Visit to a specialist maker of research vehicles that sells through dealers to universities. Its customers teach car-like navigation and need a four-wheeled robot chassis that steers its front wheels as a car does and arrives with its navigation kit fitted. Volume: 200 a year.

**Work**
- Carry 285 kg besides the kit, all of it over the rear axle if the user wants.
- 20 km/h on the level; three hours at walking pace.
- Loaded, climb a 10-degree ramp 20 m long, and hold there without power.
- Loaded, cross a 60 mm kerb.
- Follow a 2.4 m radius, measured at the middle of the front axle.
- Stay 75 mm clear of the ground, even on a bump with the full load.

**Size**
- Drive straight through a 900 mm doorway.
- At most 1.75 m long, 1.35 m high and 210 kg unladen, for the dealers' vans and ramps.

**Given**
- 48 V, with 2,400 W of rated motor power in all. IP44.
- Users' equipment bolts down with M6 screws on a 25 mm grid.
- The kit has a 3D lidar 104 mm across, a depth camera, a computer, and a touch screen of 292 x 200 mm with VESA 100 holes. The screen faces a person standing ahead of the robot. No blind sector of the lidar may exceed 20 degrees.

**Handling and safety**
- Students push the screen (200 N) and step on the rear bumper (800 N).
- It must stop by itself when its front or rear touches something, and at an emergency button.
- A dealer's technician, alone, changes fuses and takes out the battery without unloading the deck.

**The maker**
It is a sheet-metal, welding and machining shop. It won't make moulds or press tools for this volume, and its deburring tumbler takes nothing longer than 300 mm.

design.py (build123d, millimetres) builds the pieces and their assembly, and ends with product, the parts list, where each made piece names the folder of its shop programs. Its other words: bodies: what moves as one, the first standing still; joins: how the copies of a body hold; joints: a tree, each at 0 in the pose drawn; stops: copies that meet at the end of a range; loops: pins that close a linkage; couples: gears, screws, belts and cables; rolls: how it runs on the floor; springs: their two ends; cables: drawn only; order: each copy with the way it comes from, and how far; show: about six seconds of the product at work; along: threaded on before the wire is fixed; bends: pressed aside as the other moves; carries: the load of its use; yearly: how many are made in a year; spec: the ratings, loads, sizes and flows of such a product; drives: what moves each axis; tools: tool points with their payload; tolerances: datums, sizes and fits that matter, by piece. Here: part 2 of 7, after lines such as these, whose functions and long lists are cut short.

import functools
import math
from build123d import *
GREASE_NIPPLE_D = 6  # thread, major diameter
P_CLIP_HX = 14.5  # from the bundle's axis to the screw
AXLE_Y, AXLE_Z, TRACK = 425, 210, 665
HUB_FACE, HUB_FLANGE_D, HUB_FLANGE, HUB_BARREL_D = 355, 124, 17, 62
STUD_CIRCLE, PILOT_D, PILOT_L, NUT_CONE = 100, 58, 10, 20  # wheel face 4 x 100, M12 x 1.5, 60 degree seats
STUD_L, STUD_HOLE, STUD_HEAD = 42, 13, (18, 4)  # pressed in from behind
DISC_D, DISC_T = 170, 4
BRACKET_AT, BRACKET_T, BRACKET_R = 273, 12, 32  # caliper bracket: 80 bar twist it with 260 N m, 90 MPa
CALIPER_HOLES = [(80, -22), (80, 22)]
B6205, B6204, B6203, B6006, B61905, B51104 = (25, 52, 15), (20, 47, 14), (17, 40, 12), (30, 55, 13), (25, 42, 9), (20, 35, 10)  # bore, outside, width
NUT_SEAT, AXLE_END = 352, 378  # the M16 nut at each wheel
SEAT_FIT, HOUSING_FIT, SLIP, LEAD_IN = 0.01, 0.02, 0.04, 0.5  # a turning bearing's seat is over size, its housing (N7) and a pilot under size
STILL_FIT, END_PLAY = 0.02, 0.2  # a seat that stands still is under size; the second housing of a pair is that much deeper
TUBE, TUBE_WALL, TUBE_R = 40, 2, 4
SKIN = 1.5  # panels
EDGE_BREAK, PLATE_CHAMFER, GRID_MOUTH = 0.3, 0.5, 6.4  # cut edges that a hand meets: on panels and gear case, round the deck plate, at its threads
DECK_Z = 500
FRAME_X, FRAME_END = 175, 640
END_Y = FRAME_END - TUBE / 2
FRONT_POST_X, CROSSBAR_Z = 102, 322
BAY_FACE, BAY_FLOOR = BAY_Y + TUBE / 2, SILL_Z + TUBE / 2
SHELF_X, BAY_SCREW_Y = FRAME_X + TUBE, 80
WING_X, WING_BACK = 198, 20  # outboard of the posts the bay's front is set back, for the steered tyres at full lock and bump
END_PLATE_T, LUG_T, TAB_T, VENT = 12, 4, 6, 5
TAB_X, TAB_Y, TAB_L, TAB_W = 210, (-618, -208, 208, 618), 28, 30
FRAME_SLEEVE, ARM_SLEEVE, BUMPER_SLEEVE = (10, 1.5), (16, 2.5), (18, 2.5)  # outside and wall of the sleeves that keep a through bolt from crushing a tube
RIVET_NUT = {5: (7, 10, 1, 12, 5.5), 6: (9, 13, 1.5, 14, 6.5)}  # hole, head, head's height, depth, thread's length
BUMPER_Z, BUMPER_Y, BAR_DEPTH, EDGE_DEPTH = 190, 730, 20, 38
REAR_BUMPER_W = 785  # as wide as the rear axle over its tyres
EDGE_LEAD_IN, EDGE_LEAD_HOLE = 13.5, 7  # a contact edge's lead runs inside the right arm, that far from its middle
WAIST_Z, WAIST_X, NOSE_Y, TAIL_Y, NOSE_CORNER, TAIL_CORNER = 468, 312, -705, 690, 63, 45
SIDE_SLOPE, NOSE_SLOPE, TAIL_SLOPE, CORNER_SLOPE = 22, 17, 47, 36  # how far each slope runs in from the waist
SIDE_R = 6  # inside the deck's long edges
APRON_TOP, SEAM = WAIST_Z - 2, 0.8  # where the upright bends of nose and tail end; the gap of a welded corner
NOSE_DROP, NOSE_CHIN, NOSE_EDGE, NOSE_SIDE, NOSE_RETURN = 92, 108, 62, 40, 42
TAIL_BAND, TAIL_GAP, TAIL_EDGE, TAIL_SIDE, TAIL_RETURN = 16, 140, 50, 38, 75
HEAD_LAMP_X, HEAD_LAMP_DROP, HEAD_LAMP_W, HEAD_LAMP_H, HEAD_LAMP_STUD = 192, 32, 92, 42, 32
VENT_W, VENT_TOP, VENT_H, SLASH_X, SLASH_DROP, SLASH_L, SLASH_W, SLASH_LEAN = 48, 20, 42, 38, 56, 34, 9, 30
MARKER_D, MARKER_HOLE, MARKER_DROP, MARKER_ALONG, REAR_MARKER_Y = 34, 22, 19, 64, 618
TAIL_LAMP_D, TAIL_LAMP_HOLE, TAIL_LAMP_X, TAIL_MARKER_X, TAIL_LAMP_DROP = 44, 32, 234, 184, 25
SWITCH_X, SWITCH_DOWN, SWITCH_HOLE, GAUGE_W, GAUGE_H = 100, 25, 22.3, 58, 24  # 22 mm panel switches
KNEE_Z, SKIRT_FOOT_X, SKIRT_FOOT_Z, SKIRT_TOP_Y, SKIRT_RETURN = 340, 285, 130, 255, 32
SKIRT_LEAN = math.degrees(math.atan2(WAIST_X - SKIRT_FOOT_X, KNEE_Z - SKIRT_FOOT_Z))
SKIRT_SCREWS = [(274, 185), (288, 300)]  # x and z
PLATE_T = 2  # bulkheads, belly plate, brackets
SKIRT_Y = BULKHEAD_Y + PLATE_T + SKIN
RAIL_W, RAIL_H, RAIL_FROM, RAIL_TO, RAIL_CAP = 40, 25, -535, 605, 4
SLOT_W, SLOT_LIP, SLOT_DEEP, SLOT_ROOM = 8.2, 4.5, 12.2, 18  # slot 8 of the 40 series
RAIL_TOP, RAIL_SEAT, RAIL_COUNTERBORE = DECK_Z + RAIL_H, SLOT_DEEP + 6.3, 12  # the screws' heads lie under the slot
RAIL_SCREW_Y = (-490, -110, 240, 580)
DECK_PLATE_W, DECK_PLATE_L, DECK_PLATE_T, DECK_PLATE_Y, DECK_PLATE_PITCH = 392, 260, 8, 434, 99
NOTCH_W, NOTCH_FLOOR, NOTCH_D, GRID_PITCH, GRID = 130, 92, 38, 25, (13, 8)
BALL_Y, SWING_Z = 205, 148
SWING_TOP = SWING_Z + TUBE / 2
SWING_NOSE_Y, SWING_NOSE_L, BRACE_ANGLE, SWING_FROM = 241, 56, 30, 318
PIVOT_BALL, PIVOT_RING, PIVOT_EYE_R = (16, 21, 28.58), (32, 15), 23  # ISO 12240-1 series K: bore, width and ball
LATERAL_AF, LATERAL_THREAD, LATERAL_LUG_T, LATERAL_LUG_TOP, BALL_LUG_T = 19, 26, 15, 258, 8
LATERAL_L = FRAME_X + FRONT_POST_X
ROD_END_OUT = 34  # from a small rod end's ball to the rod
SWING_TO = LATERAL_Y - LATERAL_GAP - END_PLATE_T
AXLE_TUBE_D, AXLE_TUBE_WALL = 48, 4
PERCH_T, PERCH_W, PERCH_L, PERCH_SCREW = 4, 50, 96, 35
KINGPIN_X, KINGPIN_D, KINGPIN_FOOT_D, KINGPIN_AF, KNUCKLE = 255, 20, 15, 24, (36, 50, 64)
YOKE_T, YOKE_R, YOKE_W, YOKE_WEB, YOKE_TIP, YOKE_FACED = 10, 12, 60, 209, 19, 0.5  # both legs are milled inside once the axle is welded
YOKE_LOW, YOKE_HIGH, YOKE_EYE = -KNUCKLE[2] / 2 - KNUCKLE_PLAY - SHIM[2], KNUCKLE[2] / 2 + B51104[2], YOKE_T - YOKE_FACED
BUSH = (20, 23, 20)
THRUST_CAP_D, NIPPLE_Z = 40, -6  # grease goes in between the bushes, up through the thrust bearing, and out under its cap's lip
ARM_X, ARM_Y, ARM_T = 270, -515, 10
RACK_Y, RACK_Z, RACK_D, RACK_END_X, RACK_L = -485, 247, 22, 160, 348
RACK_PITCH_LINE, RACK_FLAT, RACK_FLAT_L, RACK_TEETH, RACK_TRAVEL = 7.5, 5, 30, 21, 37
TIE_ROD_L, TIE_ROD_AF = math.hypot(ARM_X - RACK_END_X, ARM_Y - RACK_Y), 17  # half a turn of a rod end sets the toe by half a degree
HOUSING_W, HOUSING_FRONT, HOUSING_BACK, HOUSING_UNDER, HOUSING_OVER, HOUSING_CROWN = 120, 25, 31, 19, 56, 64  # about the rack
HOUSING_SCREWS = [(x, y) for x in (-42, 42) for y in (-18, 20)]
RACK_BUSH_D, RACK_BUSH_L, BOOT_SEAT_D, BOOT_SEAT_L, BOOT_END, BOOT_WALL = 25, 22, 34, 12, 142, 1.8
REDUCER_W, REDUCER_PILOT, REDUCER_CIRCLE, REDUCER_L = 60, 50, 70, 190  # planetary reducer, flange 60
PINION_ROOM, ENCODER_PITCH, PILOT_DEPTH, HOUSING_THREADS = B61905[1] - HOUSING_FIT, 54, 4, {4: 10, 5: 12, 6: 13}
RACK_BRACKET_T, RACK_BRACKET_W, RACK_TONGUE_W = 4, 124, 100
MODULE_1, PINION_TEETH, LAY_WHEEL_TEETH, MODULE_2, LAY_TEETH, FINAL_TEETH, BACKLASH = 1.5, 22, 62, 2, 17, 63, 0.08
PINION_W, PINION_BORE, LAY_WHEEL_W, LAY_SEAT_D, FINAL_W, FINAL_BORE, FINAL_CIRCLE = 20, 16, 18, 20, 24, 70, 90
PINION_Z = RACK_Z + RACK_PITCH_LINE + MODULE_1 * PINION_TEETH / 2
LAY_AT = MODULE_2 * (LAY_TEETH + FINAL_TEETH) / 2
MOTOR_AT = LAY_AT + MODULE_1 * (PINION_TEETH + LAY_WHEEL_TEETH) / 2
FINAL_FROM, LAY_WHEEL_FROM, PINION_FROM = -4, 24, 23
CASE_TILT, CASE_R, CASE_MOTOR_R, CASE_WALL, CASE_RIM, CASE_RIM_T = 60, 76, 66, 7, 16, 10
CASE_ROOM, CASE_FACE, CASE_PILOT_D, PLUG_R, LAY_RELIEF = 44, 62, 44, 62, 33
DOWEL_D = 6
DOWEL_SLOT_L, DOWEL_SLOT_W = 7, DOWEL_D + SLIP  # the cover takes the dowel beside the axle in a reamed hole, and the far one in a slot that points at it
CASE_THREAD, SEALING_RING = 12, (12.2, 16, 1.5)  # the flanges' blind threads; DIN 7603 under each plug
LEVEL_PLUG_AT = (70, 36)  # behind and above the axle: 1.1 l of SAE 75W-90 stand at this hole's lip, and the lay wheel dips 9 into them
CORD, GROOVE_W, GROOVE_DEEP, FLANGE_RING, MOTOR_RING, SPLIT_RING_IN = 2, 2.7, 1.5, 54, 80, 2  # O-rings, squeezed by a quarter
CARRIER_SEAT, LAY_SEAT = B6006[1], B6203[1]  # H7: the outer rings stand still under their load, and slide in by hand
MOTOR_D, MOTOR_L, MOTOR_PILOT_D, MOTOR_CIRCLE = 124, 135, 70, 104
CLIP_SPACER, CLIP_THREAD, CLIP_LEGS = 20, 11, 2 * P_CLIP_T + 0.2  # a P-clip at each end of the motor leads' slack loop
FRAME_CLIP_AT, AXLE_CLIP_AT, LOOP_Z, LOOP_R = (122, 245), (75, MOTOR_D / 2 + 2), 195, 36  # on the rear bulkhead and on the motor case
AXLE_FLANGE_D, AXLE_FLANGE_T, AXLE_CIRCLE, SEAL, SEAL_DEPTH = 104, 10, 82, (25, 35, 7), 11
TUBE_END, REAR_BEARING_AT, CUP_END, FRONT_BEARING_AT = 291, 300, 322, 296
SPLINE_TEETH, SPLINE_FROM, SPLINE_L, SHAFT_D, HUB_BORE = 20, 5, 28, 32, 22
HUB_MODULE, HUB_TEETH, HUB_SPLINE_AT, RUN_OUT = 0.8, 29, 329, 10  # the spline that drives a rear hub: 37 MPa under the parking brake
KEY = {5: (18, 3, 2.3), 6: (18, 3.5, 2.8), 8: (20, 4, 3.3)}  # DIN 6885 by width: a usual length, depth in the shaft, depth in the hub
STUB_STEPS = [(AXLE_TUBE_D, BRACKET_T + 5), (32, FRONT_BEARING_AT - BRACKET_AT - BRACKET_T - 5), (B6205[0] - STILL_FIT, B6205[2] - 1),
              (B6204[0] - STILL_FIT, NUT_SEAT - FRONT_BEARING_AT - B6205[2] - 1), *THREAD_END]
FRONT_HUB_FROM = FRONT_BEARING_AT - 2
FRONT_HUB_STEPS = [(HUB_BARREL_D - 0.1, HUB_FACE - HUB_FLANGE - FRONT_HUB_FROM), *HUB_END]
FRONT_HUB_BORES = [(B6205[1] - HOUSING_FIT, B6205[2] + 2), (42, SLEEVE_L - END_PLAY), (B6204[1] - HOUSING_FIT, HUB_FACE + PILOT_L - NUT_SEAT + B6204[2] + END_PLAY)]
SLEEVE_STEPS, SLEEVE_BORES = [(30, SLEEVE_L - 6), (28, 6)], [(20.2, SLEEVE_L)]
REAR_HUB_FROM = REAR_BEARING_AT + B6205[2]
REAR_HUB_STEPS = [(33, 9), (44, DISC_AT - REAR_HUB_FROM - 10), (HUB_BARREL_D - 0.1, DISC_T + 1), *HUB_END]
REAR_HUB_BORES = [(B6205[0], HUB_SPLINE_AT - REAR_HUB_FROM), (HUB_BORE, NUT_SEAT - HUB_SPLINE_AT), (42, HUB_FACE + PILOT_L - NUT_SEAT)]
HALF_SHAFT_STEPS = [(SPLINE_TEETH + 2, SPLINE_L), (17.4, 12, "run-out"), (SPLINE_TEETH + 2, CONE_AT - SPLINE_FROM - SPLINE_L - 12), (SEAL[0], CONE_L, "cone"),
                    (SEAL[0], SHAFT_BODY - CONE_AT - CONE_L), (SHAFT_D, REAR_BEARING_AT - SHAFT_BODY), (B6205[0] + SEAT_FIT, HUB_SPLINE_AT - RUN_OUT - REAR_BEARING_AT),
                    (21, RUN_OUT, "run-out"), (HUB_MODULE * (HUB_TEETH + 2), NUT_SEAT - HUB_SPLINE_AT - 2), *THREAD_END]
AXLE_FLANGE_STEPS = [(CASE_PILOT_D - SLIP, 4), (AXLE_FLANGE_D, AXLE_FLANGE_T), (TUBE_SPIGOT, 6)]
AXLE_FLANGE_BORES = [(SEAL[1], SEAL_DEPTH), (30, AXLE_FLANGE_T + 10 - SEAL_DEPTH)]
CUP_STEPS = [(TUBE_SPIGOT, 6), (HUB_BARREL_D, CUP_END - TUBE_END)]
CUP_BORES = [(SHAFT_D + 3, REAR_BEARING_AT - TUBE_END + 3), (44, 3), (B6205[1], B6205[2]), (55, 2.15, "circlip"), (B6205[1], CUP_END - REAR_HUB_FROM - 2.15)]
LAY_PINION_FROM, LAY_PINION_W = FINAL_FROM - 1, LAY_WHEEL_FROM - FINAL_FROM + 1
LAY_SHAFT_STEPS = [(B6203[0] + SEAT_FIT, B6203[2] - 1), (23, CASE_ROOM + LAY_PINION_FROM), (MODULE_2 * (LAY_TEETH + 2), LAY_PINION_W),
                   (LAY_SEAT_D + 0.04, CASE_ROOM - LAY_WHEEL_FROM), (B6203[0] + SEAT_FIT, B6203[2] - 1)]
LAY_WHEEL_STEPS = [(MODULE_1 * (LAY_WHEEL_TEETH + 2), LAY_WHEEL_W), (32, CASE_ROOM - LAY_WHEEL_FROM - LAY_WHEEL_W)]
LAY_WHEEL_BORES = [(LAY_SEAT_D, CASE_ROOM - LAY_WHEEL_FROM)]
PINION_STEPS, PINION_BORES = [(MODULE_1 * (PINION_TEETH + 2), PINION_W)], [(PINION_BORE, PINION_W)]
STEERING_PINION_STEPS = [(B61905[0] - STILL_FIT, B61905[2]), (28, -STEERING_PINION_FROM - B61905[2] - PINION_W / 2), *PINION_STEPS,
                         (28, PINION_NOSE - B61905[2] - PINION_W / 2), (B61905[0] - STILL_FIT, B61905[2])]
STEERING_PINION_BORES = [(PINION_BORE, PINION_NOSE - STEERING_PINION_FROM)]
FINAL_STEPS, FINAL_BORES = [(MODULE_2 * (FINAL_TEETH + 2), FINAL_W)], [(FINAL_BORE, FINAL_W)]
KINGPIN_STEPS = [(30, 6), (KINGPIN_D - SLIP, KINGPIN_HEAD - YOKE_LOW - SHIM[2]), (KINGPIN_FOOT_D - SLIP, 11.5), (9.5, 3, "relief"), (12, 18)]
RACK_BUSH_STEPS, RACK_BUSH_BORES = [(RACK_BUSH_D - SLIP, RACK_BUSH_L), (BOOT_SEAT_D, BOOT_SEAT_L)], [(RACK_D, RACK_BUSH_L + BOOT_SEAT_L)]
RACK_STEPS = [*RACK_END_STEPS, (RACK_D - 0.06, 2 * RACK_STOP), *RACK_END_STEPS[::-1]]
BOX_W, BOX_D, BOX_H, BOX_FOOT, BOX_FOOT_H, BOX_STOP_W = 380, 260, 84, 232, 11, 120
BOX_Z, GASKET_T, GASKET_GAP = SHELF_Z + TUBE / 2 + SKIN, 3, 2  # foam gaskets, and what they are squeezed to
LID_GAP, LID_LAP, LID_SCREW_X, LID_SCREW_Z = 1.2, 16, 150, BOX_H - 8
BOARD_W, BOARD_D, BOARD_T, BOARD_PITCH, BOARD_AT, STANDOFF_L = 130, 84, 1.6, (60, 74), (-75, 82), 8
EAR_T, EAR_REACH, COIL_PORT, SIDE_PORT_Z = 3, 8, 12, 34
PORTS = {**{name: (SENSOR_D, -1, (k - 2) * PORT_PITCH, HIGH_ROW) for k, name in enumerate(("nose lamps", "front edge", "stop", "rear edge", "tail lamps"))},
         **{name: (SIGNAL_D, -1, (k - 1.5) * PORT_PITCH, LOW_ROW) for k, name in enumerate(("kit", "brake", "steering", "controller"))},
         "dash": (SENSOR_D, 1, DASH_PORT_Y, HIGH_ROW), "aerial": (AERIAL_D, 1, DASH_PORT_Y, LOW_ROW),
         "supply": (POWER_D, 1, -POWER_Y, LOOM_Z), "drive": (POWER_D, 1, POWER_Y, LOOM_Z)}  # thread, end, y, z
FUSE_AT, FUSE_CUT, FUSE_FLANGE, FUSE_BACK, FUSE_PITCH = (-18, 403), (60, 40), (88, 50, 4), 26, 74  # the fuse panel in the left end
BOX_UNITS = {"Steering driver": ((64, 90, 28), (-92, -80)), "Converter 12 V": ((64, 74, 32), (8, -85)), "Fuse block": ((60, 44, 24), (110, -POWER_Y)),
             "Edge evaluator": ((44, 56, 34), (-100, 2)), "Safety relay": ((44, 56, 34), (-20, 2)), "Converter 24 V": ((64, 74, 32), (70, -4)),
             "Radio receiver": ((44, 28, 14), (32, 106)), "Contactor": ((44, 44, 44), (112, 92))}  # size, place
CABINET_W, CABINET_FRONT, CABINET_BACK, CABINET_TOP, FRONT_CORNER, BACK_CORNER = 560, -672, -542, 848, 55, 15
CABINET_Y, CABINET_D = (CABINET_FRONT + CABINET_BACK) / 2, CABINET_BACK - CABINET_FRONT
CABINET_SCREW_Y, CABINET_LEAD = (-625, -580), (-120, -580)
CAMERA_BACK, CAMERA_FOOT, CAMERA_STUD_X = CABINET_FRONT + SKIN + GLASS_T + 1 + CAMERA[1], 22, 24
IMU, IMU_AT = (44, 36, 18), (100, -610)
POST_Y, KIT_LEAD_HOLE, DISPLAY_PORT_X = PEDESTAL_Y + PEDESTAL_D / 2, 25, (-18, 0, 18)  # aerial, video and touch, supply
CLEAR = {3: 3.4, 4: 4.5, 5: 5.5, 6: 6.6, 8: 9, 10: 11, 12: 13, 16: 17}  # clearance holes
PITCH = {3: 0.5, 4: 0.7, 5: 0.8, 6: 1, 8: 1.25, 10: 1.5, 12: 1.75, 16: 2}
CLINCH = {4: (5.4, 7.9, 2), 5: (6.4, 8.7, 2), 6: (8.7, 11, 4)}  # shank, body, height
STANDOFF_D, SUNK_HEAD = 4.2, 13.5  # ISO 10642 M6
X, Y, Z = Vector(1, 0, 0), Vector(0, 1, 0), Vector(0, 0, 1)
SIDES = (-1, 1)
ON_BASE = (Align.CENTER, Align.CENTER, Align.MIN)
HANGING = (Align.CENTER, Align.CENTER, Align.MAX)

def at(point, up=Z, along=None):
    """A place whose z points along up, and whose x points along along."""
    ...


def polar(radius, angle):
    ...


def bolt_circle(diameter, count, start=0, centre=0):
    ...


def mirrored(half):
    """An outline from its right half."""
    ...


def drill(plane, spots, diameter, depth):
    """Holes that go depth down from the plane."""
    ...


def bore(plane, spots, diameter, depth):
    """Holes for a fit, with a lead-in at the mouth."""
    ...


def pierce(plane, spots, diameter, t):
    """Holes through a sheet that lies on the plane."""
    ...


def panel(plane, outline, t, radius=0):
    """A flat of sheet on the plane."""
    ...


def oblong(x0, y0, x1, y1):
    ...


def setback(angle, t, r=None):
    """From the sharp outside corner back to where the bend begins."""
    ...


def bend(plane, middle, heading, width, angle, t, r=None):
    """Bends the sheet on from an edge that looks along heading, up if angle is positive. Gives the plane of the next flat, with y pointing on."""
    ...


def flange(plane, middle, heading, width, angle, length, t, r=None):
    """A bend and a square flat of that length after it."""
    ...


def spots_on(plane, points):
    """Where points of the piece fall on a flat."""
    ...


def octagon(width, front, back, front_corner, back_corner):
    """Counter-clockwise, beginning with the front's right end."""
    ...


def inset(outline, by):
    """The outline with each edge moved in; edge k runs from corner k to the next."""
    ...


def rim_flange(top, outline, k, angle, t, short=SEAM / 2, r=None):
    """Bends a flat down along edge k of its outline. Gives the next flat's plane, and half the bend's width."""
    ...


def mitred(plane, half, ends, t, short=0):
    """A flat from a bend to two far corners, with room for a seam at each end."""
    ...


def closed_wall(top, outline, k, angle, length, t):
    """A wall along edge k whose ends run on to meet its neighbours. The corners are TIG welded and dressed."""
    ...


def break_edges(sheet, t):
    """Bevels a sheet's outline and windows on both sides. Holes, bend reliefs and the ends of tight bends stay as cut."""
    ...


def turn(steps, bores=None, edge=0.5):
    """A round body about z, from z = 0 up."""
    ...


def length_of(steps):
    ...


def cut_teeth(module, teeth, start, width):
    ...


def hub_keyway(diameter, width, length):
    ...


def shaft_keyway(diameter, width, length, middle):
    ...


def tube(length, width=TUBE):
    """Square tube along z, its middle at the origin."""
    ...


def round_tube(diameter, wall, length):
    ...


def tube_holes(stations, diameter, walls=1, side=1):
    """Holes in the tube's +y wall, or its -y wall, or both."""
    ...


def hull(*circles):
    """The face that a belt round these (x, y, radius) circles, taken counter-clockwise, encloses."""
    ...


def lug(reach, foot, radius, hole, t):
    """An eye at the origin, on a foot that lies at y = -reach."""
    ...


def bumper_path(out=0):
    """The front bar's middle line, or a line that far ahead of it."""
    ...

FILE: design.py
def make_front_bar():
    with BuildPart() as part:
        with BuildSketch(Plane.YZ):
            RectangleRounded(BAR_DEPTH, TUBE, TUBE_R)
            RectangleRounded(BAR_DEPTH - 2 * TUBE_WALL, TUBE - 2 * TUBE_WALL, TUBE_R - TUBE_WALL, mode=Mode.SUBTRACT)
        sweep(path=bumper_path())
        drill(Plane((EDGE_LEAD_IN - FRONT_POST_X, BAR_DEPTH / 2, 0), X, Y), [(0, 0)], EDGE_LEAD_HOLE, BAR_DEPTH)
    return part.part


def make_rear_bar():
    with BuildPart() as part:
        tube(REAR_BUMPER_W, BAR_DEPTH)
        drill(Plane((BAR_DEPTH / 2, 0, EDGE_LEAD_IN - FRAME_X), Y, X), [(0, 0)], EDGE_LEAD_HOLE, BAR_DEPTH)
    return part.part


BUMPER_ARM_L = BUMPER_Y - FRAME_END + TUBE
BUMPER_ARM_Y = BUMPER_Y - BUMPER_ARM_L / 2


def make_bumper_arm():
    with BuildPart() as part:
        tube(BUMPER_ARM_L)
        tube_holes([BUMPER_ARM_Y - END_Y], BUMPER_SLEEVE[0] + 0.2, walls=2)
    return part.part


def make_bumper_sleeve():
    with BuildPart() as part:
        round_tube(*BUMPER_SLEEVE, TUBE)
    return part.part


# ---- Body shell
WAIST = octagon(2 * WAIST_X, NOSE_Y, TAIL_Y, NOSE_CORNER, TAIL_CORNER)
SLOPES = [SIDE_SLOPE, SIDE_SLOPE, CORNER_SLOPE, TAIL_SLOPE, CORNER_SLOPE, SIDE_SLOPE, SIDE_SLOPE, NOSE_SLOPE]
RISE = DECK_Z - WAIST_Z


def steepness(run):
    return math.degrees(math.atan2(RISE, run))


DASH = Plane((0, TAIL_Y - TAIL_SLOPE, DECK_Z), X, Z.rotate(Axis.X, -steepness(TAIL_SLOPE)))  # the tail's slope, y down it
NOSE, TAIL = at((0, NOSE_Y, APRON_TOP), -Y, X), at((0, TAIL_Y, APRON_TOP), Y, -X)


def make_deck_cover(brushed=True):
    """The deck with its two side slopes. At the ends its inner edge meets those of nose and tail."""
    top, sides = Plane.XY.offset(-SKIN), (1, 5)
    flat = inset(WAIST, [run + (setback(steepness(run), SKIN, SIDE_R) if k in sides else setback(steepness(run), SKIN) / 2) for k, run in enumerate(SLOPES)])
    with BuildPart() as part:
        panel(top, flat, SKIN)
        for k in sides:
            mitred(*rim_flange(top, flat, k, steepness(SIDE_SLOPE), SKIN, 4 * SEAM, SIDE_R), [(*corner, -RISE) for corner in WAIST[k:k + 2]], SKIN)
        drill(Plane.XY, [(side * TAB_X, y) for side in SIDES for y in TAB_Y], CLEAR[5] + 0.5, SKIN)
        drill(Plane.XY, [(side * FRAME_X, y) for side in SIDES for y in RAIL_SCREW_Y], RIVET_NUT[6][1] + 1, SKIN)
        drill(Plane.XY, [(side * FRAME_X, y) for side in SIDES for y in CABINET_SCREW_Y], CLEAR[6] + 0.4, SKIN)
        drill(Plane.XY, [CABINET_LEAD], KIT_LEAD_HOLE, SKIN)
        if brushed:
            break_edges(part.part, SKIN)
    return part.part


def apron(lower_edge, corner, edge, side_drop, side_return, taper, run, corner_run):
    """A band under the waist, outside on z = 0, top on y = 0, that wraps round two corners and slopes in to the deck. Gives the planes of its corner and side flats."""
    face, back, waist = Plane.XY.offset(-SKIN), setback(45, SKIN), WAIST_Z - APRON_TOP
    half, across = WAIST_X - corner - back, corner * math.sqrt(2) - 2 * back
    ridge = [Vector(x, waist + RISE, -y) for x, y in inset(octagon(2 * WAIST_X, 0, 2 * WAIST_X, corner, corner), [corner_run] + [SIDE_SLOPE] * 5 + [corner_run, run])]

    def slope(flat, middle, heading, width, run, ends):
        angle = 90 - steepness(run)
        neck = Plane(flat.from_local_coords(middle), flat.x_dir.rotate(Axis((0, 0, 0), flat.z_dir), heading - 90), flat.z_dir)
        panel(neck, oblong(-width / 2, 0, width / 2, waist - setback(angle, SKIN)), SKIN)
        mitred(bend(neck, (0, waist - setback(angle, SKIN)), 90, width, -angle, SKIN), width / 2, ends, SKIN, setback(90 - angle, SKIN) / 2)

    panel(face, mirrored([*lower_edge, (half, -edge), (half, 0)]), SKIN)
    slope(face, (0, 0), 90, 2 * half - SEAM, run, [ridge[-1], ridge[0]])
    flats = []
    for s in SIDES:
        facet = bend(face, (s * half, -edge / 2), 90 - 90 * s, edge, -45, SKIN)
        panel(facet, [(-s * edge / 2, 0), (s * edge / 2, 0), (s * (side_drop - edge / 2), across), (-s * edge / 2, across)], SKIN)
        slope(facet, (-s * edge / 2, across / 2), 90 + 90 * s, across - SEAM, corner_run, ridge[:2] if s > 0 else ridge[-2:])
        flank = bend(facet, (s * (side_drop - edge) / 2, across), 90, side_drop, -45, SKIN)
        low, high = s * side_drop / 2, -s * (side_drop / 2 + waist - SKIN * math.cos(math.radians(steepness(SIDE_SLOPE))))
        panel(flank, [(-low, 0), (low, 0), (low, side_return - taper), (s * 6 - low, side_return), (high, side_return), (high, 4)], SKIN)
        flats.append((s, facet, flank))
    return flats


def make_nose(brushed=True):
    with BuildPart() as part:
        for s, facet, _ in apron([(NOSE_CHIN, -NOSE_DROP)], NOSE_CORNER, NOSE_EDGE, NOSE_SIDE, NOSE_RETURN, 28, NOSE_SLOPE, SIDE_SLOPE):
            pierce(facet, [(s * (MARKER_DROP - NOSE_EDGE / 2), MARKER_ALONG - setback(45, SKIN))], MARKER_HOLE, SKIN)
        with BuildSketch():
            Polygon((0, -VENT_TOP - VENT_H), (VENT_W / 2, -VENT_TOP), (-VENT_W / 2, -VENT_TOP), align=None)
            for side in SIDES:
                with Locations((side * SLASH_X, -SLASH_DROP)):
                    RectangleRounded(SLASH_W, SLASH_L, 1, rotation=-side * SLASH_LEAN)
                with Locations((side * HEAD_LAMP_X, -HEAD_LAMP_DROP)):
                    Circle(9)  # the lamp's plug
                    with GridLocations(2 * HEAD_LAMP_STUD, 0, 2, 1):
                        Circle(CLEAR[4] / 2)
        extrude(amount=-SKIN, mode=Mode.SUBTRACT)
        if brushed:
            break_edges(part.part, SKIN)
    return part.part


def make_tail(brushed=True):
    dash = Plane(TAIL.inverse() * Location(DASH))
    with BuildPart() as part:
        for s, _, flank in apron([(TAIL_GAP, -TAIL_BAND), (TAIL_GAP + 20, -TAIL_EDGE)], TAIL_CORNER, TAIL_EDGE, TAIL_SIDE, TAIL_RETURN, 26, TAIL_SLOPE, CORNER_SLOPE):
            pierce(flank, [(s * (MARKER_DROP - TAIL_SIDE / 2), TAIL_Y - TAIL_CORNER - REAR_MARKER_Y - setback(45, SKIN))], MARKER_HOLE, SKIN)
        drill(Plane.XY, [(side * TAIL_LAMP_X, -TAIL_LAMP_DROP) for side in SIDES], TAIL_LAMP_HOLE, SKIN)
        drill(Plane.XY, [(side * TAIL_MARKER_X, -TAIL_LAMP_DROP) for side in SIDES], MARKER_HOLE, SKIN)
        drill(dash, [(side * SWITCH_X, SWITCH_DOWN) for side in SIDES], SWITCH_HOLE, SKIN)
        with BuildSketch(dash):
            with Locations((0, SWITCH_DOWN)):
                RectangleRounded(GAUGE_W, GAUGE_H, 2)
        extrude(amount=-SKIN, mode=Mode.SUBTRACT)
        if brushed:
            break_edges(part.part, SKIN)
    return part.part


def skirt(front):
    """Its upper face on z = 0, the knee on y = 0; front is the sign of x toward the nose."""
    upper, back, knee = Plane.XY.offset(-SKIN), setback(90, SKIN), setback(SKIRT_LEAN, SKIN)
    half, high = {s: SKIRT_Y - back - WING_BACK * (s == front) for s in SIDES}, APRON_TOP + 0.25 - KNEE_Z
    width, drop = sum(half.values()), math.hypot(WAIST_X - SKIRT_FOOT_X, KNEE_Z - SKIRT_FOOT_Z) - knee
    panel(upper, [(half[1], knee), (SKIRT_TOP_Y - back, high), (back - SKIRT_TOP_Y, high), (-half[-1], knee)], SKIN)
    lower = flange(upper, ((half[1] - half[-1]) / 2, knee), -90, width, -SKIRT_LEAN, drop, SKIN)
    for s in SIDES:
        slant, foot = Vector(SKIRT_TOP_Y - back - half[s], high - knee), drop - (BAY_FLOOR + 4 - SKIRT_FOOT_Z) * (s == front)
        flange(upper, (s * (half[s] + slant.X * 0.54), knee + slant.Y * 0.54), math.degrees(math.atan2(-slant.X, s * slant.Y)), slant.length * 0.8, -90, SKIRT_RETURN - back, SKIN)
        lip = flange(lower, (-s * width / 2, foot / 2 + 5), 90 + 90 * s, foot - 10, -90, SKIRT_RETURN - back, SKIN)
        pierce(lip, spots_on(lip, [(0, z - KNEE_Z, x - WAIST_X) for x, z in SKIRT_SCREWS]), CLEAR[5] + 0.5, SKIN)


def make_skirt(brushed=True):
    """The right one."""
    with BuildPart() as part:
        skirt(1)
        if brushed:
            break_edges(part.part, SKIN)
    return part.part


def make_left_skirt(brushed=True):
    with BuildPart() as part:
        skirt(-1)
        if brushed:
            break_edges(part.part, SKIN)
    return part.part


# ---- Deck
def rail_section():
    """Outline and hollows of the extruded rail."""
    lip, floor = RAIL_H - SLOT_LIP, RAIL_H - SLOT_DEEP
    outline = mirrored([(RAIL_W / 2 - 1, 0), (RAIL_W / 2, 1), (RAIL_W / 2, 9), (RAIL_W / 2 - 1.5, 10), (RAIL_W / 2 - 1.5, 15),
                        (RAIL_W / 2, 16), (RAIL_W / 2, RAIL_H - 1.5), (RAIL_W / 2 - 1.5, RAIL_H),
                        (SLOT_W / 2, RAIL_H), (SLOT_W / 2, lip), (SLOT_ROOM / 2, lip), (SLOT_ROOM / 2, floor + 3), (SLOT_ROOM / 2 - 3, floor)])
    hollow = [(7.5, 2.5), (16, 2.5), (16, RAIL_H - 2.5), (11.5, RAIL_H - 2.5), (11.5, floor + 2), (7.5, floor - 2)]
    return outline, [hollow, [(-x, y) for x, y in hollow]]


def make_deck_rail():
    outline, hollows = rail_section()
    with BuildPart() as part:
        with BuildSketch():
            Polygon(*outline, align=None)
            for hollow in hollows:
                add(Face(Wire.make_polygon(hollow)), mode=Mode.SUBTRACT)
        extrude(amount=RAIL_TO - RAIL_FROM, dir=Z)
        for y in RAIL_SCREW_Y:
            top = Plane((0, RAIL_H, RAIL_TO - y), X, Y)
            drill(top, [(0, 0)], CLEAR[6], RAIL_H)
            drill(top, [(0, 0)], RAIL_COUNTERBORE, RAIL_SEAT)
    return part.part


DECK_PLATE_SCREWS = [(side * FRAME_X, k * DECK_PLATE_PITCH - 6) for side in SIDES for k in (-1, 0, 1)]
DECK_GRID = [((i - (GRID[0] - 1) / 2) * GRID_PITCH, (k - (GRID[1] - 1) / 2) * GRID_PITCH + NOTCH_D / 2) for k in range(GRID[1]) for i in range(GRID[0])]


def make_deck_plate(chamfered=True):
    front = -DECK_PLATE_L / 2
    with BuildPart() as part:
        panel(Plane.XY, mirrored([(NOTCH_FLOOR / 2, front + NOTCH_D), (NOTCH_W / 2, front), (DECK_PLATE_W / 2, front), (DECK_PLATE_W / 2, -front)]), DECK_PLATE_T, 8)
        if chamfered:
            chamfer(part.edges().filter_by(Plane.XY), PLATE_CHAMFER)
            with Locations(*[(x, y, DECK_PLATE_T) for x, y in DECK_GRID]):
                Cone(0, GRID_MOUTH / 2, GRID_MOUTH / 2, align=HANGING, mode=Mode.SUBTRACT)
        with Locations(*[(x, y, DECK_PLATE_T) for x, y in DECK_GRID]):
            Hole(6 / 2)  # M6
        with Locations(*[(x, y, DECK_PLATE_T) for x, y in DECK_PLATE_SCREWS]):
            CounterSinkHole(CLEAR[6] / 2, SUNK_HEAD / 2, counter_sink_angle=90)
    return part.part


# ---- Suspension
SWING_ARM_Y = (SWING_FROM + SWING_TO) / 2
BRACE_L = (FRAME_X - TUBE) / math.cos(math.radians(BRACE_ANGLE))
BRACE_Y = SWING_NOSE_Y + SWING_NOSE_L / 2 + BRACE_L / 2 * math.sin(math.radians(BRACE_ANGLE))


def make_swing_arm():
    with BuildPart() as part:
        tube(SWING_TO - SWING_FROM)
        tube_holes([SWING_ARM_Y - AXLE_Y + side * PERCH_SCREW for side in SIDES], ARM_SLEEVE[0] + 0.2, walls=2)
    return part.part


def make_arm_sleeve():
    with BuildPart() as part:
        round_tube(*ARM_SLEEVE, TUBE)
    return part.part


def make_swing_brace():
    with BuildPart() as part:
        tube(BRACE_L + TUBE)
        for end in SIDES:
            split(bisect_by=Plane((0, 0, end * BRACE_L / 2), Y, (Z * end).rotate(Axis.Y, BRACE_ANGLE)), keep=Keep.BOTTOM)
        tube_holes([0], VENT, walls=2)
    return part.part


def make_swing_nose():
    with BuildPart() as part:
        Box(TUBE, TUBE, SWING_NOSE_L, align=ON_BASE)
    return part.part


def make_pivot_eye():
    """Welded on the swing nose: 50 MPa in a laden stop. Its bearing is pressed in."""
    with BuildPart() as part:
        lug(SWING_NOSE_Y - BALL_Y, 34, PIVOT_EYE_R, PIVOT_BALL[0], PIVOT_RING[1])
        bore(Plane.XY.offset(PIVOT_RING[1]), [(0, 0)], PIVOT_RING[0] - HOUSING_FIT, PIVOT_RING[1])
    return part.part


def make_axle_perch():
    back = setback(90, PERCH_T)
    with BuildPart() as part:
        panel(Plane.XY, oblong(back - PERCH_W / 2, -PERCH_L / 2, PERCH_W / 2 - back, PERCH_L / 2), PERCH_T)
        high = AXLE_Z - SWING_TOP - back
        for side in SIDES:
            leg = bend(Plane.XY, (side * (PERCH_W / 2 - back), 0), 90 - 90 * side, PERCH_L, 90, PERCH_T)
            panel(leg, mirrored([(PERCH_L / 2, 0), (PERCH_L / 2, 12), (31, high - 4)]), PERCH_T)
            pierce(leg, [(0, high)], AXLE_TUBE_D + 0.2, PERCH_T)
        pierce(Plane.XY, [(0, side * PERCH_SCREW) for side in SIDES], CLEAR[10], PERCH_T)
    return part.part


def hexagon_rod(across, length, thread, depth):
    with BuildSketch() as section:
        RegularPolygon(across / 2, 6, major_radius=False)
    extrude(section.sketch, amount=length)
    for end in (Plane.XY.offset(length), Plane((0, 0, 0), X, -Z)):
        drill(end, [(0, 0)], thread, depth)


def make_lateral_rod():
    with BuildPart() as part:
        hexagon_rod(LATERAL_AF, LATERAL_L - 2 * ROD_END_OUT, 12, LATERAL_THREAD)
        for end in (Plane.XY.offset(LATERAL_L - 2 * ROD_END_OUT), Plane((0, 0, 0), X, -Z)):
            drill(end, [(0, 0)], 10.2, LATERAL_THREAD + 6)
    return part.part


# ---- Front axle
def make_front_beam():
    with BuildPart() as part:
        Cylinder(AXLE_TUBE_D / 2, 2 * YOKE_WEB)
        Hole(AXLE_TUBE_D / 2 - AXLE_TUBE_WALL)
    return part.part


YOKE_CUTTER = 20


def make_yoke():
    """Its web on z = 0, y up."""
    pin, low, high = KINGPIN_X - YOKE_WEB, YOKE_LOW + YOKE_FACED + YOKE_R, YOKE_HIGH - YOKE_FACED - YOKE_R
    with BuildPart() as part:
        panel(Plane.XY, oblong(-YOKE_W / 2, low, YOKE_W / 2, high), YOKE_T)
        pierce(Plane.XY, [(0, 0)], 10, YOKE_T)  # vents the beam
        for heading, edge, hole in ((-90, low, KINGPIN_FOOT_D), (90, high, KINGPIN_D)):
            leg = bend(Plane.XY, (0, edge), heading, YOKE_W, 90, YOKE_T, YOKE_R)
            eye = pin - YOKE_T - YOKE_R
            with BuildSketch(leg):
                add(hull((0, eye, YOKE_TIP), (4 - YOKE_W / 2, 4, 4), (YOKE_W / 2 - 4, 4, 4)))
                Rectangle(YOKE_W, 4, align=(Align.CENTER, Align.MIN))
                with Locations((0, eye)):
                    Circle(hole / 2, mode=Mode.SUBTRACT)
            extrude(amount=YOKE_T)
        with BuildSketch(Plane.YZ):
            with Locations(((YOKE_LOW + YOKE_HIGH) / 2, pin)):
                RectangleRounded(YOKE_HIGH - YOKE_LOW, 2 * YOKE_TIP + YOKE_CUTTER, YOKE_CUTTER / 2)
        extrude(amount=YOKE_W / 2, both=True, mode=Mode.SUBTRACT)
    return part.part


def make_rack_bracket():
    """Its top on z = 0, under the rack. The top runs on to the beam and is welded along it, so that it takes the rack's force in its own plane."""
    top, back = Plane.XY.offset(-RACK_BRACKET_T), setback(90, RACK_BRACKET_T)
    beam = Vector(0, -AXLE_Y - RACK_Y, AXLE_Z - RACK_Z + HOUSING_UNDER)
    rear, tongue = (beam.Y - math.sqrt((AXLE_TUBE_D / 2 + gap) ** 2 - (beam.Z + depth) ** 2) for depth, gap in ((back, 0.6), (RACK_BRACKET_T, 0.1)))
    front, half = -HOUSING_FRONT - 4, RACK_BRACKET_W / 2 - back
    with BuildPart() as part:
        panel(top, mirrored([(half, front), (half, rear), (RACK_TONGUE_W / 2, tongue)]), RACK_BRACKET_T)
        for side in SIDES:
            leg = bend(top, (side * half, (front + rear) / 2), 90 - 90 * side, rear - front, -90, RACK_BRACKET_T)
            panel(leg, spots_on(leg, [(0, front, -back), (0, rear, -back), (0, beam.Y - 2, beam.Z), (0, beam.Y - 2, beam.Z - 32),
                                      (0, HOUSING_BACK, beam.Z - 32), (0, front, -back - 14)]), RACK_BRACKET_T)
            pierce(leg, spots_on(leg, [beam]), AXLE_TUBE_D + 0.2, RACK_BRACKET_T)
        pierce(top, HOUSING_SCREWS, CLEAR[6], RACK_BRACKET_T)
    return part.part


NIPPLE = at((0, -KNUCKLE[1] / 2, NIPPLE_Z), -Y)


def make_knuckle_block():
    with BuildPart() as part:
        Box(*KNUCKLE)
        for end in SIDES:
            bore(Plane(Z * end * KNUCKLE[2] / 2, X, Z * end), [(0, 0)], BUSH[1], KNUCKLE[2] / 2)
        drill(Plane(NIPPLE), [(0, 0)], GREASE_NIPPLE_D, KNUCKLE[1] / 2)  # M6
    return part.part


def make_stub_axle():
    with BuildPart() as part:
        turn(STUB_STEPS)
    return part.part


def make_steering_arm():
    """For the left wheel, the kingpin at the origin; the right one is the same, turned over."""
    eye, root = (ARM_X - KINGPIN_X, ARM_Y + AXLE_Y), -KNUCKLE[1] / 2
    with BuildPart() as part:
        with BuildSketch():
            add(hull((*eye, 13), (KNUCKLE[0] / 2 - 5, root + 2, 2), (3 - KNUCKLE[0] / 2, root + 2, 2)))
            split(bisect_by=Plane((0, root, 0), X, -Y))
            with Locations(eye):
                Circle(10 / 2, mode=Mode.SUBTRACT)
        extrude(amount=ARM_T, dir=Z)
    return part.part


def make_caliper_bracket():
    with BuildPart() as part:
        with BuildSketch():
            add(hull((0, 0, BRACKET_R), *[(x, y, 13) for x, y in CALIPER_HOLES]))
            Circle(AXLE_TUBE_D / 2 + 0.15, mode=Mode.SUBTRACT)
            with Locations(*CALIPER_HOLES):
                Circle(CLEAR[8] / 2, mode=Mode.SUBTRACT)
        extrude(amount=BRACKET_T, dir=Z)
    return part.part


def make_kingpin():
    with BuildPart() as part:
        turn(KINGPIN_STEPS)
        with GridLocations(KINGPIN_AF + KINGPIN_D, 0, 2, 1):
            Box(KINGPIN_D, *KINGPIN_STEPS[0], align=ON_BASE, mode=Mode.SUBTRACT)  # flats for the spanner
    return part.part


def hub_holes(face):
    """Four reamed holes for the studs, and between them four M6 for the disc."""
    drill(Plane.XY.offset(face), bolt_circle(STUD_CIRCLE, 4), STUD_HOLE, HUB_FLANGE)
    drill(Plane.XY.offset(face), bolt_circle(STUD_CIRCLE, 4, 45), 6, HUB_FLANGE)


def make_front_hub():
    with BuildPart() as part:
        turn(FRONT_HUB_STEPS, FRONT_HUB_BORES)
        hub_holes(HUB_FACE - FRONT_HUB_FROM)
    return part.part


def make_hub_sleeve():
    with BuildPart() as part:
        turn(SLEEVE_STEPS, SLEEVE_BORES)
    return part.part


def make_brake_disc():
    with BuildPart() as part:
        with BuildSketch():
            Circle(DISC_D / 2)
            Circle(HUB_BARREL_D / 2 + 0.1, mode=Mode.SUBTRACT)
            with PolarLocations(STUD_CIRCLE / 2, 4, 45):
                Circle(CLEAR[6] / 2, mode=Mode.SUBTRACT)
            with PolarLocations(STUD_CIRCLE / 2, 4):
                Circle(STUD_HEAD[0] / 2 + 1, mode=Mode.SUBTRACT)  # room for the studs' heads
            with PolarLocations(DISC_D / 2 - 11, 16):
                Circle(3, mode=Mode.SUBTRACT)  # cooling holes
        extrude(amount=DISC_T)
    return part.part


def make_rack():
    """Along z, its teeth toward +y, a gap in the middle."""
    flank, pitch = math.tan(math.radians(20)), math.pi * MODULE_1
    root, over = -1.25 * MODULE_1, RACK_D / 2 - RACK_PITCH_LINE + 0.1
    with BuildPart() as part:
        turn(RACK_STEPS, edge=1)
        with BuildSketch(Plane((0, RACK_PITCH_LINE, RACK_L / 2), Z, -X)):
            with GridLocations(pitch, 0, RACK_TEETH, 1):
                Polygon(*mirrored([(pitch / 4 + root * flank, root), (pitch / 4 + MODULE_1 * flank, MODULE_1)]), align=None)
            with Locations((0, MODULE_1)):
                Rectangle((RACK_TEETH + 1) * pitch, over, align=(Align.CENTER, Align.MIN))
        extrude(amount=RACK_D, both=True, mode=Mode.SUBTRACT)
        with Locations((0, -RACK_FLAT - RACK_D / 2, 0), (0, -RACK_FLAT - RACK_D / 2, RACK_L)):
            Box(RACK_D, RACK_D, 2 * RACK_FLAT_L, mode=Mode.SUBTRACT)
        for side in SIDES:
            drill(Plane((0, RACK_D / 2, RACK_L / 2 + side * RACK_END_X), X, Y), [(0, 0)], 10, RACK_D)  # M10
    return part.part


HOUSING_OUTLINE = mirrored([(HOUSING_W / 2, -HOUSING_UNDER), (HOUSING_W / 2, HOUSING_UNDER + 3), (HOUSING_CROWN / 2, HOUSING_OVER)])
REDUCER_SCREWS = [(x, PINION_Z - RACK_Z + y) for x, y in bolt_circle(REDUCER_CIRCLE, 4, 45)]
ENCODER_SCREWS = [(side * ENCODER_PITCH / 2, PINION_Z - RACK_Z) for side in SIDES]

def tapped(plane, spots, thread, depth, spare=3):
    """Blind tapped holes, drilled so many pitches deeper."""
    drill(plane, spots, thread, depth)
    drill(plane, spots, round(thread - PITCH[thread], 1), depth + spare * PITCH[thread])


def make_rack_housing():
    """The rack along x, y up, the front on +z."""
    front, back, pinion = Plane.XY.offset(HOUSING_FRONT), Plane((0, 0, -HOUSING_BACK), -X, -Z), [(0, PINION_Z - RACK_Z)]
    with BuildPart() as part:
        panel(Plane.XY.offset(-HOUSING_BACK), HOUSING_OUTLINE, HOUSING_FRONT + HOUSING_BACK)
        for side in SIDES:
            bore(Plane(X * side * HOUSING_W / 2, Y, X * side), [(0, 0)], RACK_BUSH_D, HOUSING_W / 2)
        bore(front, pinion, PINION_ROOM, HOUSING_FRONT + HOUSING_BACK)
        bore(back, pinion, REDUCER_PILOT, PILOT_DEPTH)
        bore(back.offset(-PILOT_DEPTH), pinion, PINION_ROOM, PILOT_DEPTH)
        tapped(back, REDUCER_SCREWS, 5, HOUSING_THREADS[5])
        tapped(front, ENCODER_SCREWS, 4, HOUSING_THREADS[4])
        tapped(Plane((0, -HOUSING_UNDER, 0), -X, -Y), HOUSING_SCREWS, 6, HOUSING_THREADS[6])
    return part.part


def make_steering_pinion():
    """It runs in two bearings of its own, so the reducer's shaft takes only the torque."""
    with BuildPart() as part:
        turn(STEERING_PINION_STEPS, STEERING_PINION_BORES)
        cut_teeth(MODULE_1, PINION_TEETH, length_of(STEERING_PINION_STEPS[:2]), PINION_W)
        hub_keyway(PINION_BORE, 5, length_of(STEERING_PINION_STEPS))
    return part.part


def make_rack_bush():
    with BuildPart() as part:
        turn(RACK_BUSH_STEPS, RACK_BUSH_BORES, edge=0.4)
    return part.part


def make_tie_rod():
    with BuildPart() as part:
        hexagon_rod(TIE_ROD_AF, TIE_ROD_L - 2 * ROD_END_OUT, 10, TIE_ROD_L)
    return part.part


# ---- Rear axle
def make_pinion():
    with BuildPart() as part:
        turn(PINION_STEPS, PINION_BORES)
        cut_teeth(MODULE_1, PINION_TEETH, 0, PINION_W)
        hub_keyway(PINION_BORE, 5, PINION_W)
    return part.part


LAY_KEY_AT = CASE_ROOM + B6203[2] - 1 + (LAY_WHEEL_FROM + CASE_ROOM) / 2


def make_lay_shaft():
    with BuildPart() as part:
        turn(LAY_SHAFT_STEPS)
        cut_teeth(MODULE_2, LAY_TEETH, length_of(LAY_SHAFT_STEPS[:2]), LAY_PINION_W)
        shaft_keyway(LAY_SEAT_D, 6, KEY[6][0], LAY_KEY_AT)
    return part.part


def make_lay_wheel():
    with BuildPart() as part:
        turn(LAY_WHEEL_STEPS, LAY_WHEEL_BORES)
        cut_teeth(MODULE_1, LAY_WHEEL_TEETH, 0, LAY_WHEEL_W)
        hub_keyway(LAY_SEAT_D, 6, length_of(LAY_WHEEL_STEPS))
    return part.part


def make_final_wheel():
    with BuildPart() as part:
        turn(FINAL_STEPS, FINAL_BORES)
        cut_teeth(MODULE_2, FINAL_TEETH, 0, FINAL_W)
        pierce(Plane.XY, bolt_circle(FINAL_CIRCLE, 6), 6, FINAL_W)  # M6
    return part.part


def case_outline(out):
    return hull((0, 0, CASE_R + out), (MOTOR_AT, 0, CASE_MOTOR_R + out))


CASE_SCREWS = [(centre + polar(radius + CASE_RIM / 2, side * angle)[0], polar(radius + CASE_RIM / 2, side * angle)[1])
               for centre, radius, angle in ((0, CASE_R, 150), (0, CASE_R, 90), (MOTOR_AT, CASE_MOTOR_R, 85), (MOTOR_AT, CASE_MOTOR_R, 28)) for side in SIDES]
CASE_SCREWS += [(MOTOR_AT / 2 + 5, side * ((CASE_R + CASE_MOTOR_R) / 2 + CASE_RIM / 2)) for side in SIDES]
CASE_DOWELS = [(-CASE_R - CASE_RIM / 2, 0), (MOTOR_AT + CASE_MOTOR_R + CASE_RIM / 2, 0)]
CASE_JACKS = [(x + polar(radius + CASE_RIM / 2, angle)[0], polar(radius + CASE_RIM / 2, angle)[1]) for x, radius, angle in ((0, CASE_R, 167), (MOTOR_AT, CASE_MOTOR_R, -13))]
AXLE_SCREWS, MOTOR_SCREWS = bolt_circle(AXLE_CIRCLE, 4, 15), bolt_circle(MOTOR_CIRCLE, 4, 45, MOTOR_AT)
CASE_PLUGS = [polar(PLUG_R, 90 + CASE_TILT), (MOTOR_AT, 0), tuple(Vector(LEVEL_PLUG_AT[0], -LEVEL_PLUG_AT[1]).rotate(Axis.Z, CASE_TILT))[:2]]  # drain, filler, level
CASE_CLIP = (AXLE_CLIP_AT[0], AXLE_CLIP_AT[1] - P_CLIP_HX)


def ring_groove(x, size):
    """In the outer face, for an O-ring of that bore."""
    with BuildSketch(Plane.XY.offset(CASE_FACE)) as groove:
        with Locations((x, 0)):
            Circle((size + CORD + GROOVE_W) / 2)
            Circle((size + CORD - GROOVE_W) / 2, mode=Mode.SUBTRACT)
    extrude(groove.sketch, amount=-GROOVE_DEEP, mode=Mode.SUBTRACT)


def case_half(flange_screws, play=0):
    """The split on z = 0, the axle along z, the motor toward +x. It holds oil, so the flanges' threads are blind."""
    face, floor = Plane.XY.offset(CASE_FACE), Plane((0, 0, CASE_ROOM), X, -Z)
    rim = extrude(case_outline(CASE_RIM), amount=CASE_RIM_T, dir=Z)
    chamfer(rim.edges().filter_by(Plane.XY), EDGE_BREAK)
    extrude(case_outline(0), amount=CASE_FACE, dir=Z)
    chamfer(edges().group_by(Axis.Z)[-1], EDGE_BREAK)
    extrude(case_outline(-CASE_WALL), amount=CASE_ROOM, dir=Z, mode=Mode.SUBTRACT)
    bore(floor, [(0, 0)], CARRIER_SEAT, B6006[2] + play)
    bore(floor, [(LAY_AT, 0)], LAY_SEAT, B6203[2] + play)
    drill(floor, [(LAY_AT, 0)], LAY_RELIEF, B6203[2] + 1)
    bore(face, [(0, 0)], CASE_PILOT_D, CASE_FACE)
    ring_groove(0, FLANGE_RING)
    tapped(face, flange_screws, 8, CASE_THREAD, spare=2)


def make_motor_case():
    with BuildPart() as part:
        case_half(AXLE_SCREWS + MOTOR_SCREWS)
        bore(Plane.XY.offset(CASE_FACE), [(MOTOR_AT, 0)], MOTOR_PILOT_D, CASE_FACE)
        ring_groove(MOTOR_AT, MOTOR_RING)
        tapped(Plane.XY.offset(CASE_FACE), [CASE_CLIP], 5, CLIP_THREAD)
        extrude(case_outline(GROOVE_W / 2 - SPLIT_RING_IN) - case_outline(-GROOVE_W / 2 - SPLIT_RING_IN), amount=GROOVE_DEEP, dir=Z, mode=Mode.SUBTRACT)
        pierce(Plane.XY, CASE_SCREWS, 6, CASE_RIM_T)  # M6
        pierce(Plane.XY, CASE_DOWELS, DOWEL_D, CASE_RIM_T)
    return part.part


def dowel_slot(out=0):
    """Its flanks keep the cover from turning about the other dowel, and leave the dowels' distance free."""
    with BuildSketch() as slot:
        with Locations(CASE_DOWELS[1]):
            SlotOverall(DOWEL_SLOT_L + 2 * out, DOWEL_SLOT_W + 2 * out)
    return slot.face()


def make_cover_case():
    with BuildPart() as part:
        case_half(AXLE_SCREWS, END_PLAY)
        pierce(Plane.XY, CASE_DOWELS[:1], DOWEL_D, CASE_RIM_T)
        extrude(dowel_slot(), amount=CASE_RIM_T, dir=Z, mode=Mode.SUBTRACT)
        drill(Plane.XY.offset(CASE_FACE), CASE_PLUGS, 12, CASE_FACE - CASE_ROOM)  # M12 x 1.5
        pierce(Plane.XY, CASE_SCREWS, CLEAR[6], CASE_RIM_T)
        pierce(Plane.XY, CASE_JACKS, 6, CASE_RIM_T)  # M6: two of the case's screws lift the cover off its dowels
    return part.part


def make_axle_flange():
    with BuildPart() as part:
        turn(AXLE_FLANGE_STEPS, AXLE_FLANGE_BORES)
        pierce(Plane.XY.offset(4), AXLE_SCREWS, CLEAR[8], AXLE_FLANGE_T)
    return part.part


def make_axle_tube():
    with BuildPart() as part:
        round_tube(AXLE_TUBE_D, AXLE_TUBE_WALL, TUBE_END - CASE_FACE - AXLE_FLANGE_T)
    return part.part


def make_bearing_cup():
    with BuildPart() as part:
        turn(CUP_STEPS, CUP_BORES)
    return part.part


def make_half_shaft():
    with BuildPart() as part:
        turn(HALF_SHAFT_STEPS)
        cut_teeth(1, SPLINE_TEETH, 0, SPLINE_L)
        cut_teeth(HUB_MODULE, HUB_TEETH, HUB_SPLINE_AT - SPLINE_FROM, HALF_SHAFT_STEPS[-3][1])
    return part.part


def hub_spline():
    """The broach's outline: straight flanks that touch the shaft's involutes on the pitch circle."""
    angle = 90 / HUB_TEETH - math.degrees((BACKLASH - 0.03) / (HUB_MODULE * HUB_TEETH))
    (x, y), lean, high = polar(HUB_MODULE * HUB_TEETH / 2, angle), math.tan(math.radians(20 - angle)), 1.13 * HUB_MODULE
    tooth = [Vector(x + way * high, side * (y - way * high * lean)) for side, way in ((-1, -1), (-1, 1), (1, 1), (1, -1))]
    return [tuple(point.rotate(Axis.Z, 360 * k / HUB_TEETH))[:2] for k in range(HUB_TEETH) for point in tooth]


def make_rear_hub():
    with BuildPart() as part:
        turn(REAR_HUB_STEPS, REAR_HUB_BORES)
        hub_holes(HUB_FACE - REAR_HUB_FROM)
        extrude(Face(Wire.make_polygon(hub_spline())), amount=NUT_SEAT - REAR_HUB_FROM, dir=Z, mode=Mode.SUBTRACT)
    return part.part


# ---- Control box
def ears(size, place):
    """Where a unit's two ears are screwed down."""
    return [(place[0] + side * (size[0] / 2 + EAR_REACH), place[1]) for side in SIDES]


BOX_STUDS = [spot for size, place in BOX_UNITS.values() for spot in ears(size, place)]
BOARD_HOLES = [(k * BOARD_PITCH[0], side * BOARD_PITCH[1] / 2) for k in (-1, 0, 1) for side in SIDES]
BOARD_SCREWS = [(BOARD_AT[0] + x, BOARD_AT[1] + y) for x, y in BOARD_HOLES]
LID_SCREWS = [(side * LID_SCREW_X, 0, LID_SCREW_Z) for side in SIDES]  # in each long wall
FUSE_SCREWS = [(side * FUSE_PITCH / 2, 0) for side in SIDES]


def make_control_box():
    """A tub with welded corners; its sockets and the fuse panel are in the two end walls."""
    back = setback(90, SKIN)
    floor = oblong(back - BOX_W / 2, back - BOX_D / 2, BOX_W / 2 - back, BOX_D / 2 - back)
    with BuildPart() as part:
        panel(Plane.XY, floor, SKIN)
        front, left, rear, right = [closed_wall(Plane.XY, floor, k, -90, BOX_H - back, SKIN) for k in range(4)]
        for d, end, y, z in PORTS.values():
            wall = left if end > 0 else right
            pierce(wall, spots_on(wall, [(0, y, z - BOX_Z)]), d + 0.3, SKIN)
        with BuildSketch(left):
            with Locations(*spots_on(left, [(0, FUSE_AT[0], FUSE_AT[1] - BOX_Z)])):
                RectangleRounded(*FUSE_CUT, 2)
                with Locations(*FUSE_SCREWS):
                    Circle(CLINCH[4][0] / 2)
        extrude(amount=SKIN, mode=Mode.SUBTRACT)
        for wall in (front, rear):
            pierce(wall, spots_on(wall, LID_SCREWS), RIVET_NUT[5][0], SKIN)
        pierce(Plane.XY, BOX_STUDS, 4, SKIN)
        pierce(Plane.XY, BOARD_SCREWS, STANDOFF_D, SKIN)
    return part.part


def make_box_foot():
    """An angle whose web lies on the box's end wall, at x = 0, under the sockets."""
    back, half = setback(90, PLATE_T), BOX_D / 2 - 5
    with BuildPart() as part:
        panel(Plane.XY, oblong(back, -half, BOX_FOOT - BOX_W / 2, half), PLATE_T)
        flange(Plane.XY, (back, 0), 180, 2 * half, 90, BOX_FOOT_H - back, PLATE_T)
        pierce(Plane.XY, [(SHELF_X - BOX_W / 2, side * BAY_SCREW_Y) for side in SIDES], CLEAR[6] + 0.4, PLATE_T)
    return part.part


LID_FLAT = [size + 2 * (LID_GAP - SKIN) for size in (BOX_W, BOX_D)]


def make_control_box_lid():
    """Its inside on z = 0. It laps over the walls and their rivet nuts' heads, and its holes meet the nuts when the gasket is squeezed."""
    flat = oblong(-LID_FLAT[0] / 2, -LID_FLAT[1] / 2, LID_FLAT[0] / 2, LID_FLAT[1] / 2)
    with BuildPart() as part:
        panel(Plane.XY, flat, SKIN)
        for wall in [closed_wall(Plane.XY, flat, k, 90, LID_LAP, SKIN) for k in range(4)][::2]:
            pierce(wall, spots_on(wall, [(x, y, z - BOX_H - GASKET_GAP) for x, y, z in LID_SCREWS]), CLEAR[5], SKIN)
    return part.part


def make_lid_gasket():
    with BuildPart() as part:
        with BuildSketch():
            Rectangle(*LID_FLAT)
            Rectangle(LID_FLAT[0] - 16, LID_FLAT[1] - 16, mode=Mode.SUBTRACT)
        extrude(amount=-GASKET_T)
    return part.part


def make_control_board():
    with BuildPart() as part:
        with BuildSketch():
            Rectangle(BOARD_W, BOARD_D)
            with Locations(*BOARD_HOLES):
                Circle(3.2 / 2, mode=Mode.SUBTRACT)
        extrude(amount=BOARD_T)
    return part.part


# ---- Cabinet, about its own middle
CABINET = octagon(CABINET_W, -CABINET_D / 2, CABINET_D / 2, FRONT_CORNER, BACK_CORNER)
CABINET_SCREWS = [(side * FRAME_X, y - CABINET_Y) for side in SIDES for y in CABINET_SCREW_Y]
LEAD_SPOT = (CABINET_LEAD[0], CABINET_LEAD[1] - CABINET_Y)
FLOOR_STUDS = [(side * CAMERA_STUD_X, CAMERA_BACK + CAMERA_FOOT - CABINET_Y) for side in SIDES] + ears(IMU, (IMU_AT[0], IMU_AT[1] - CABINET_Y))
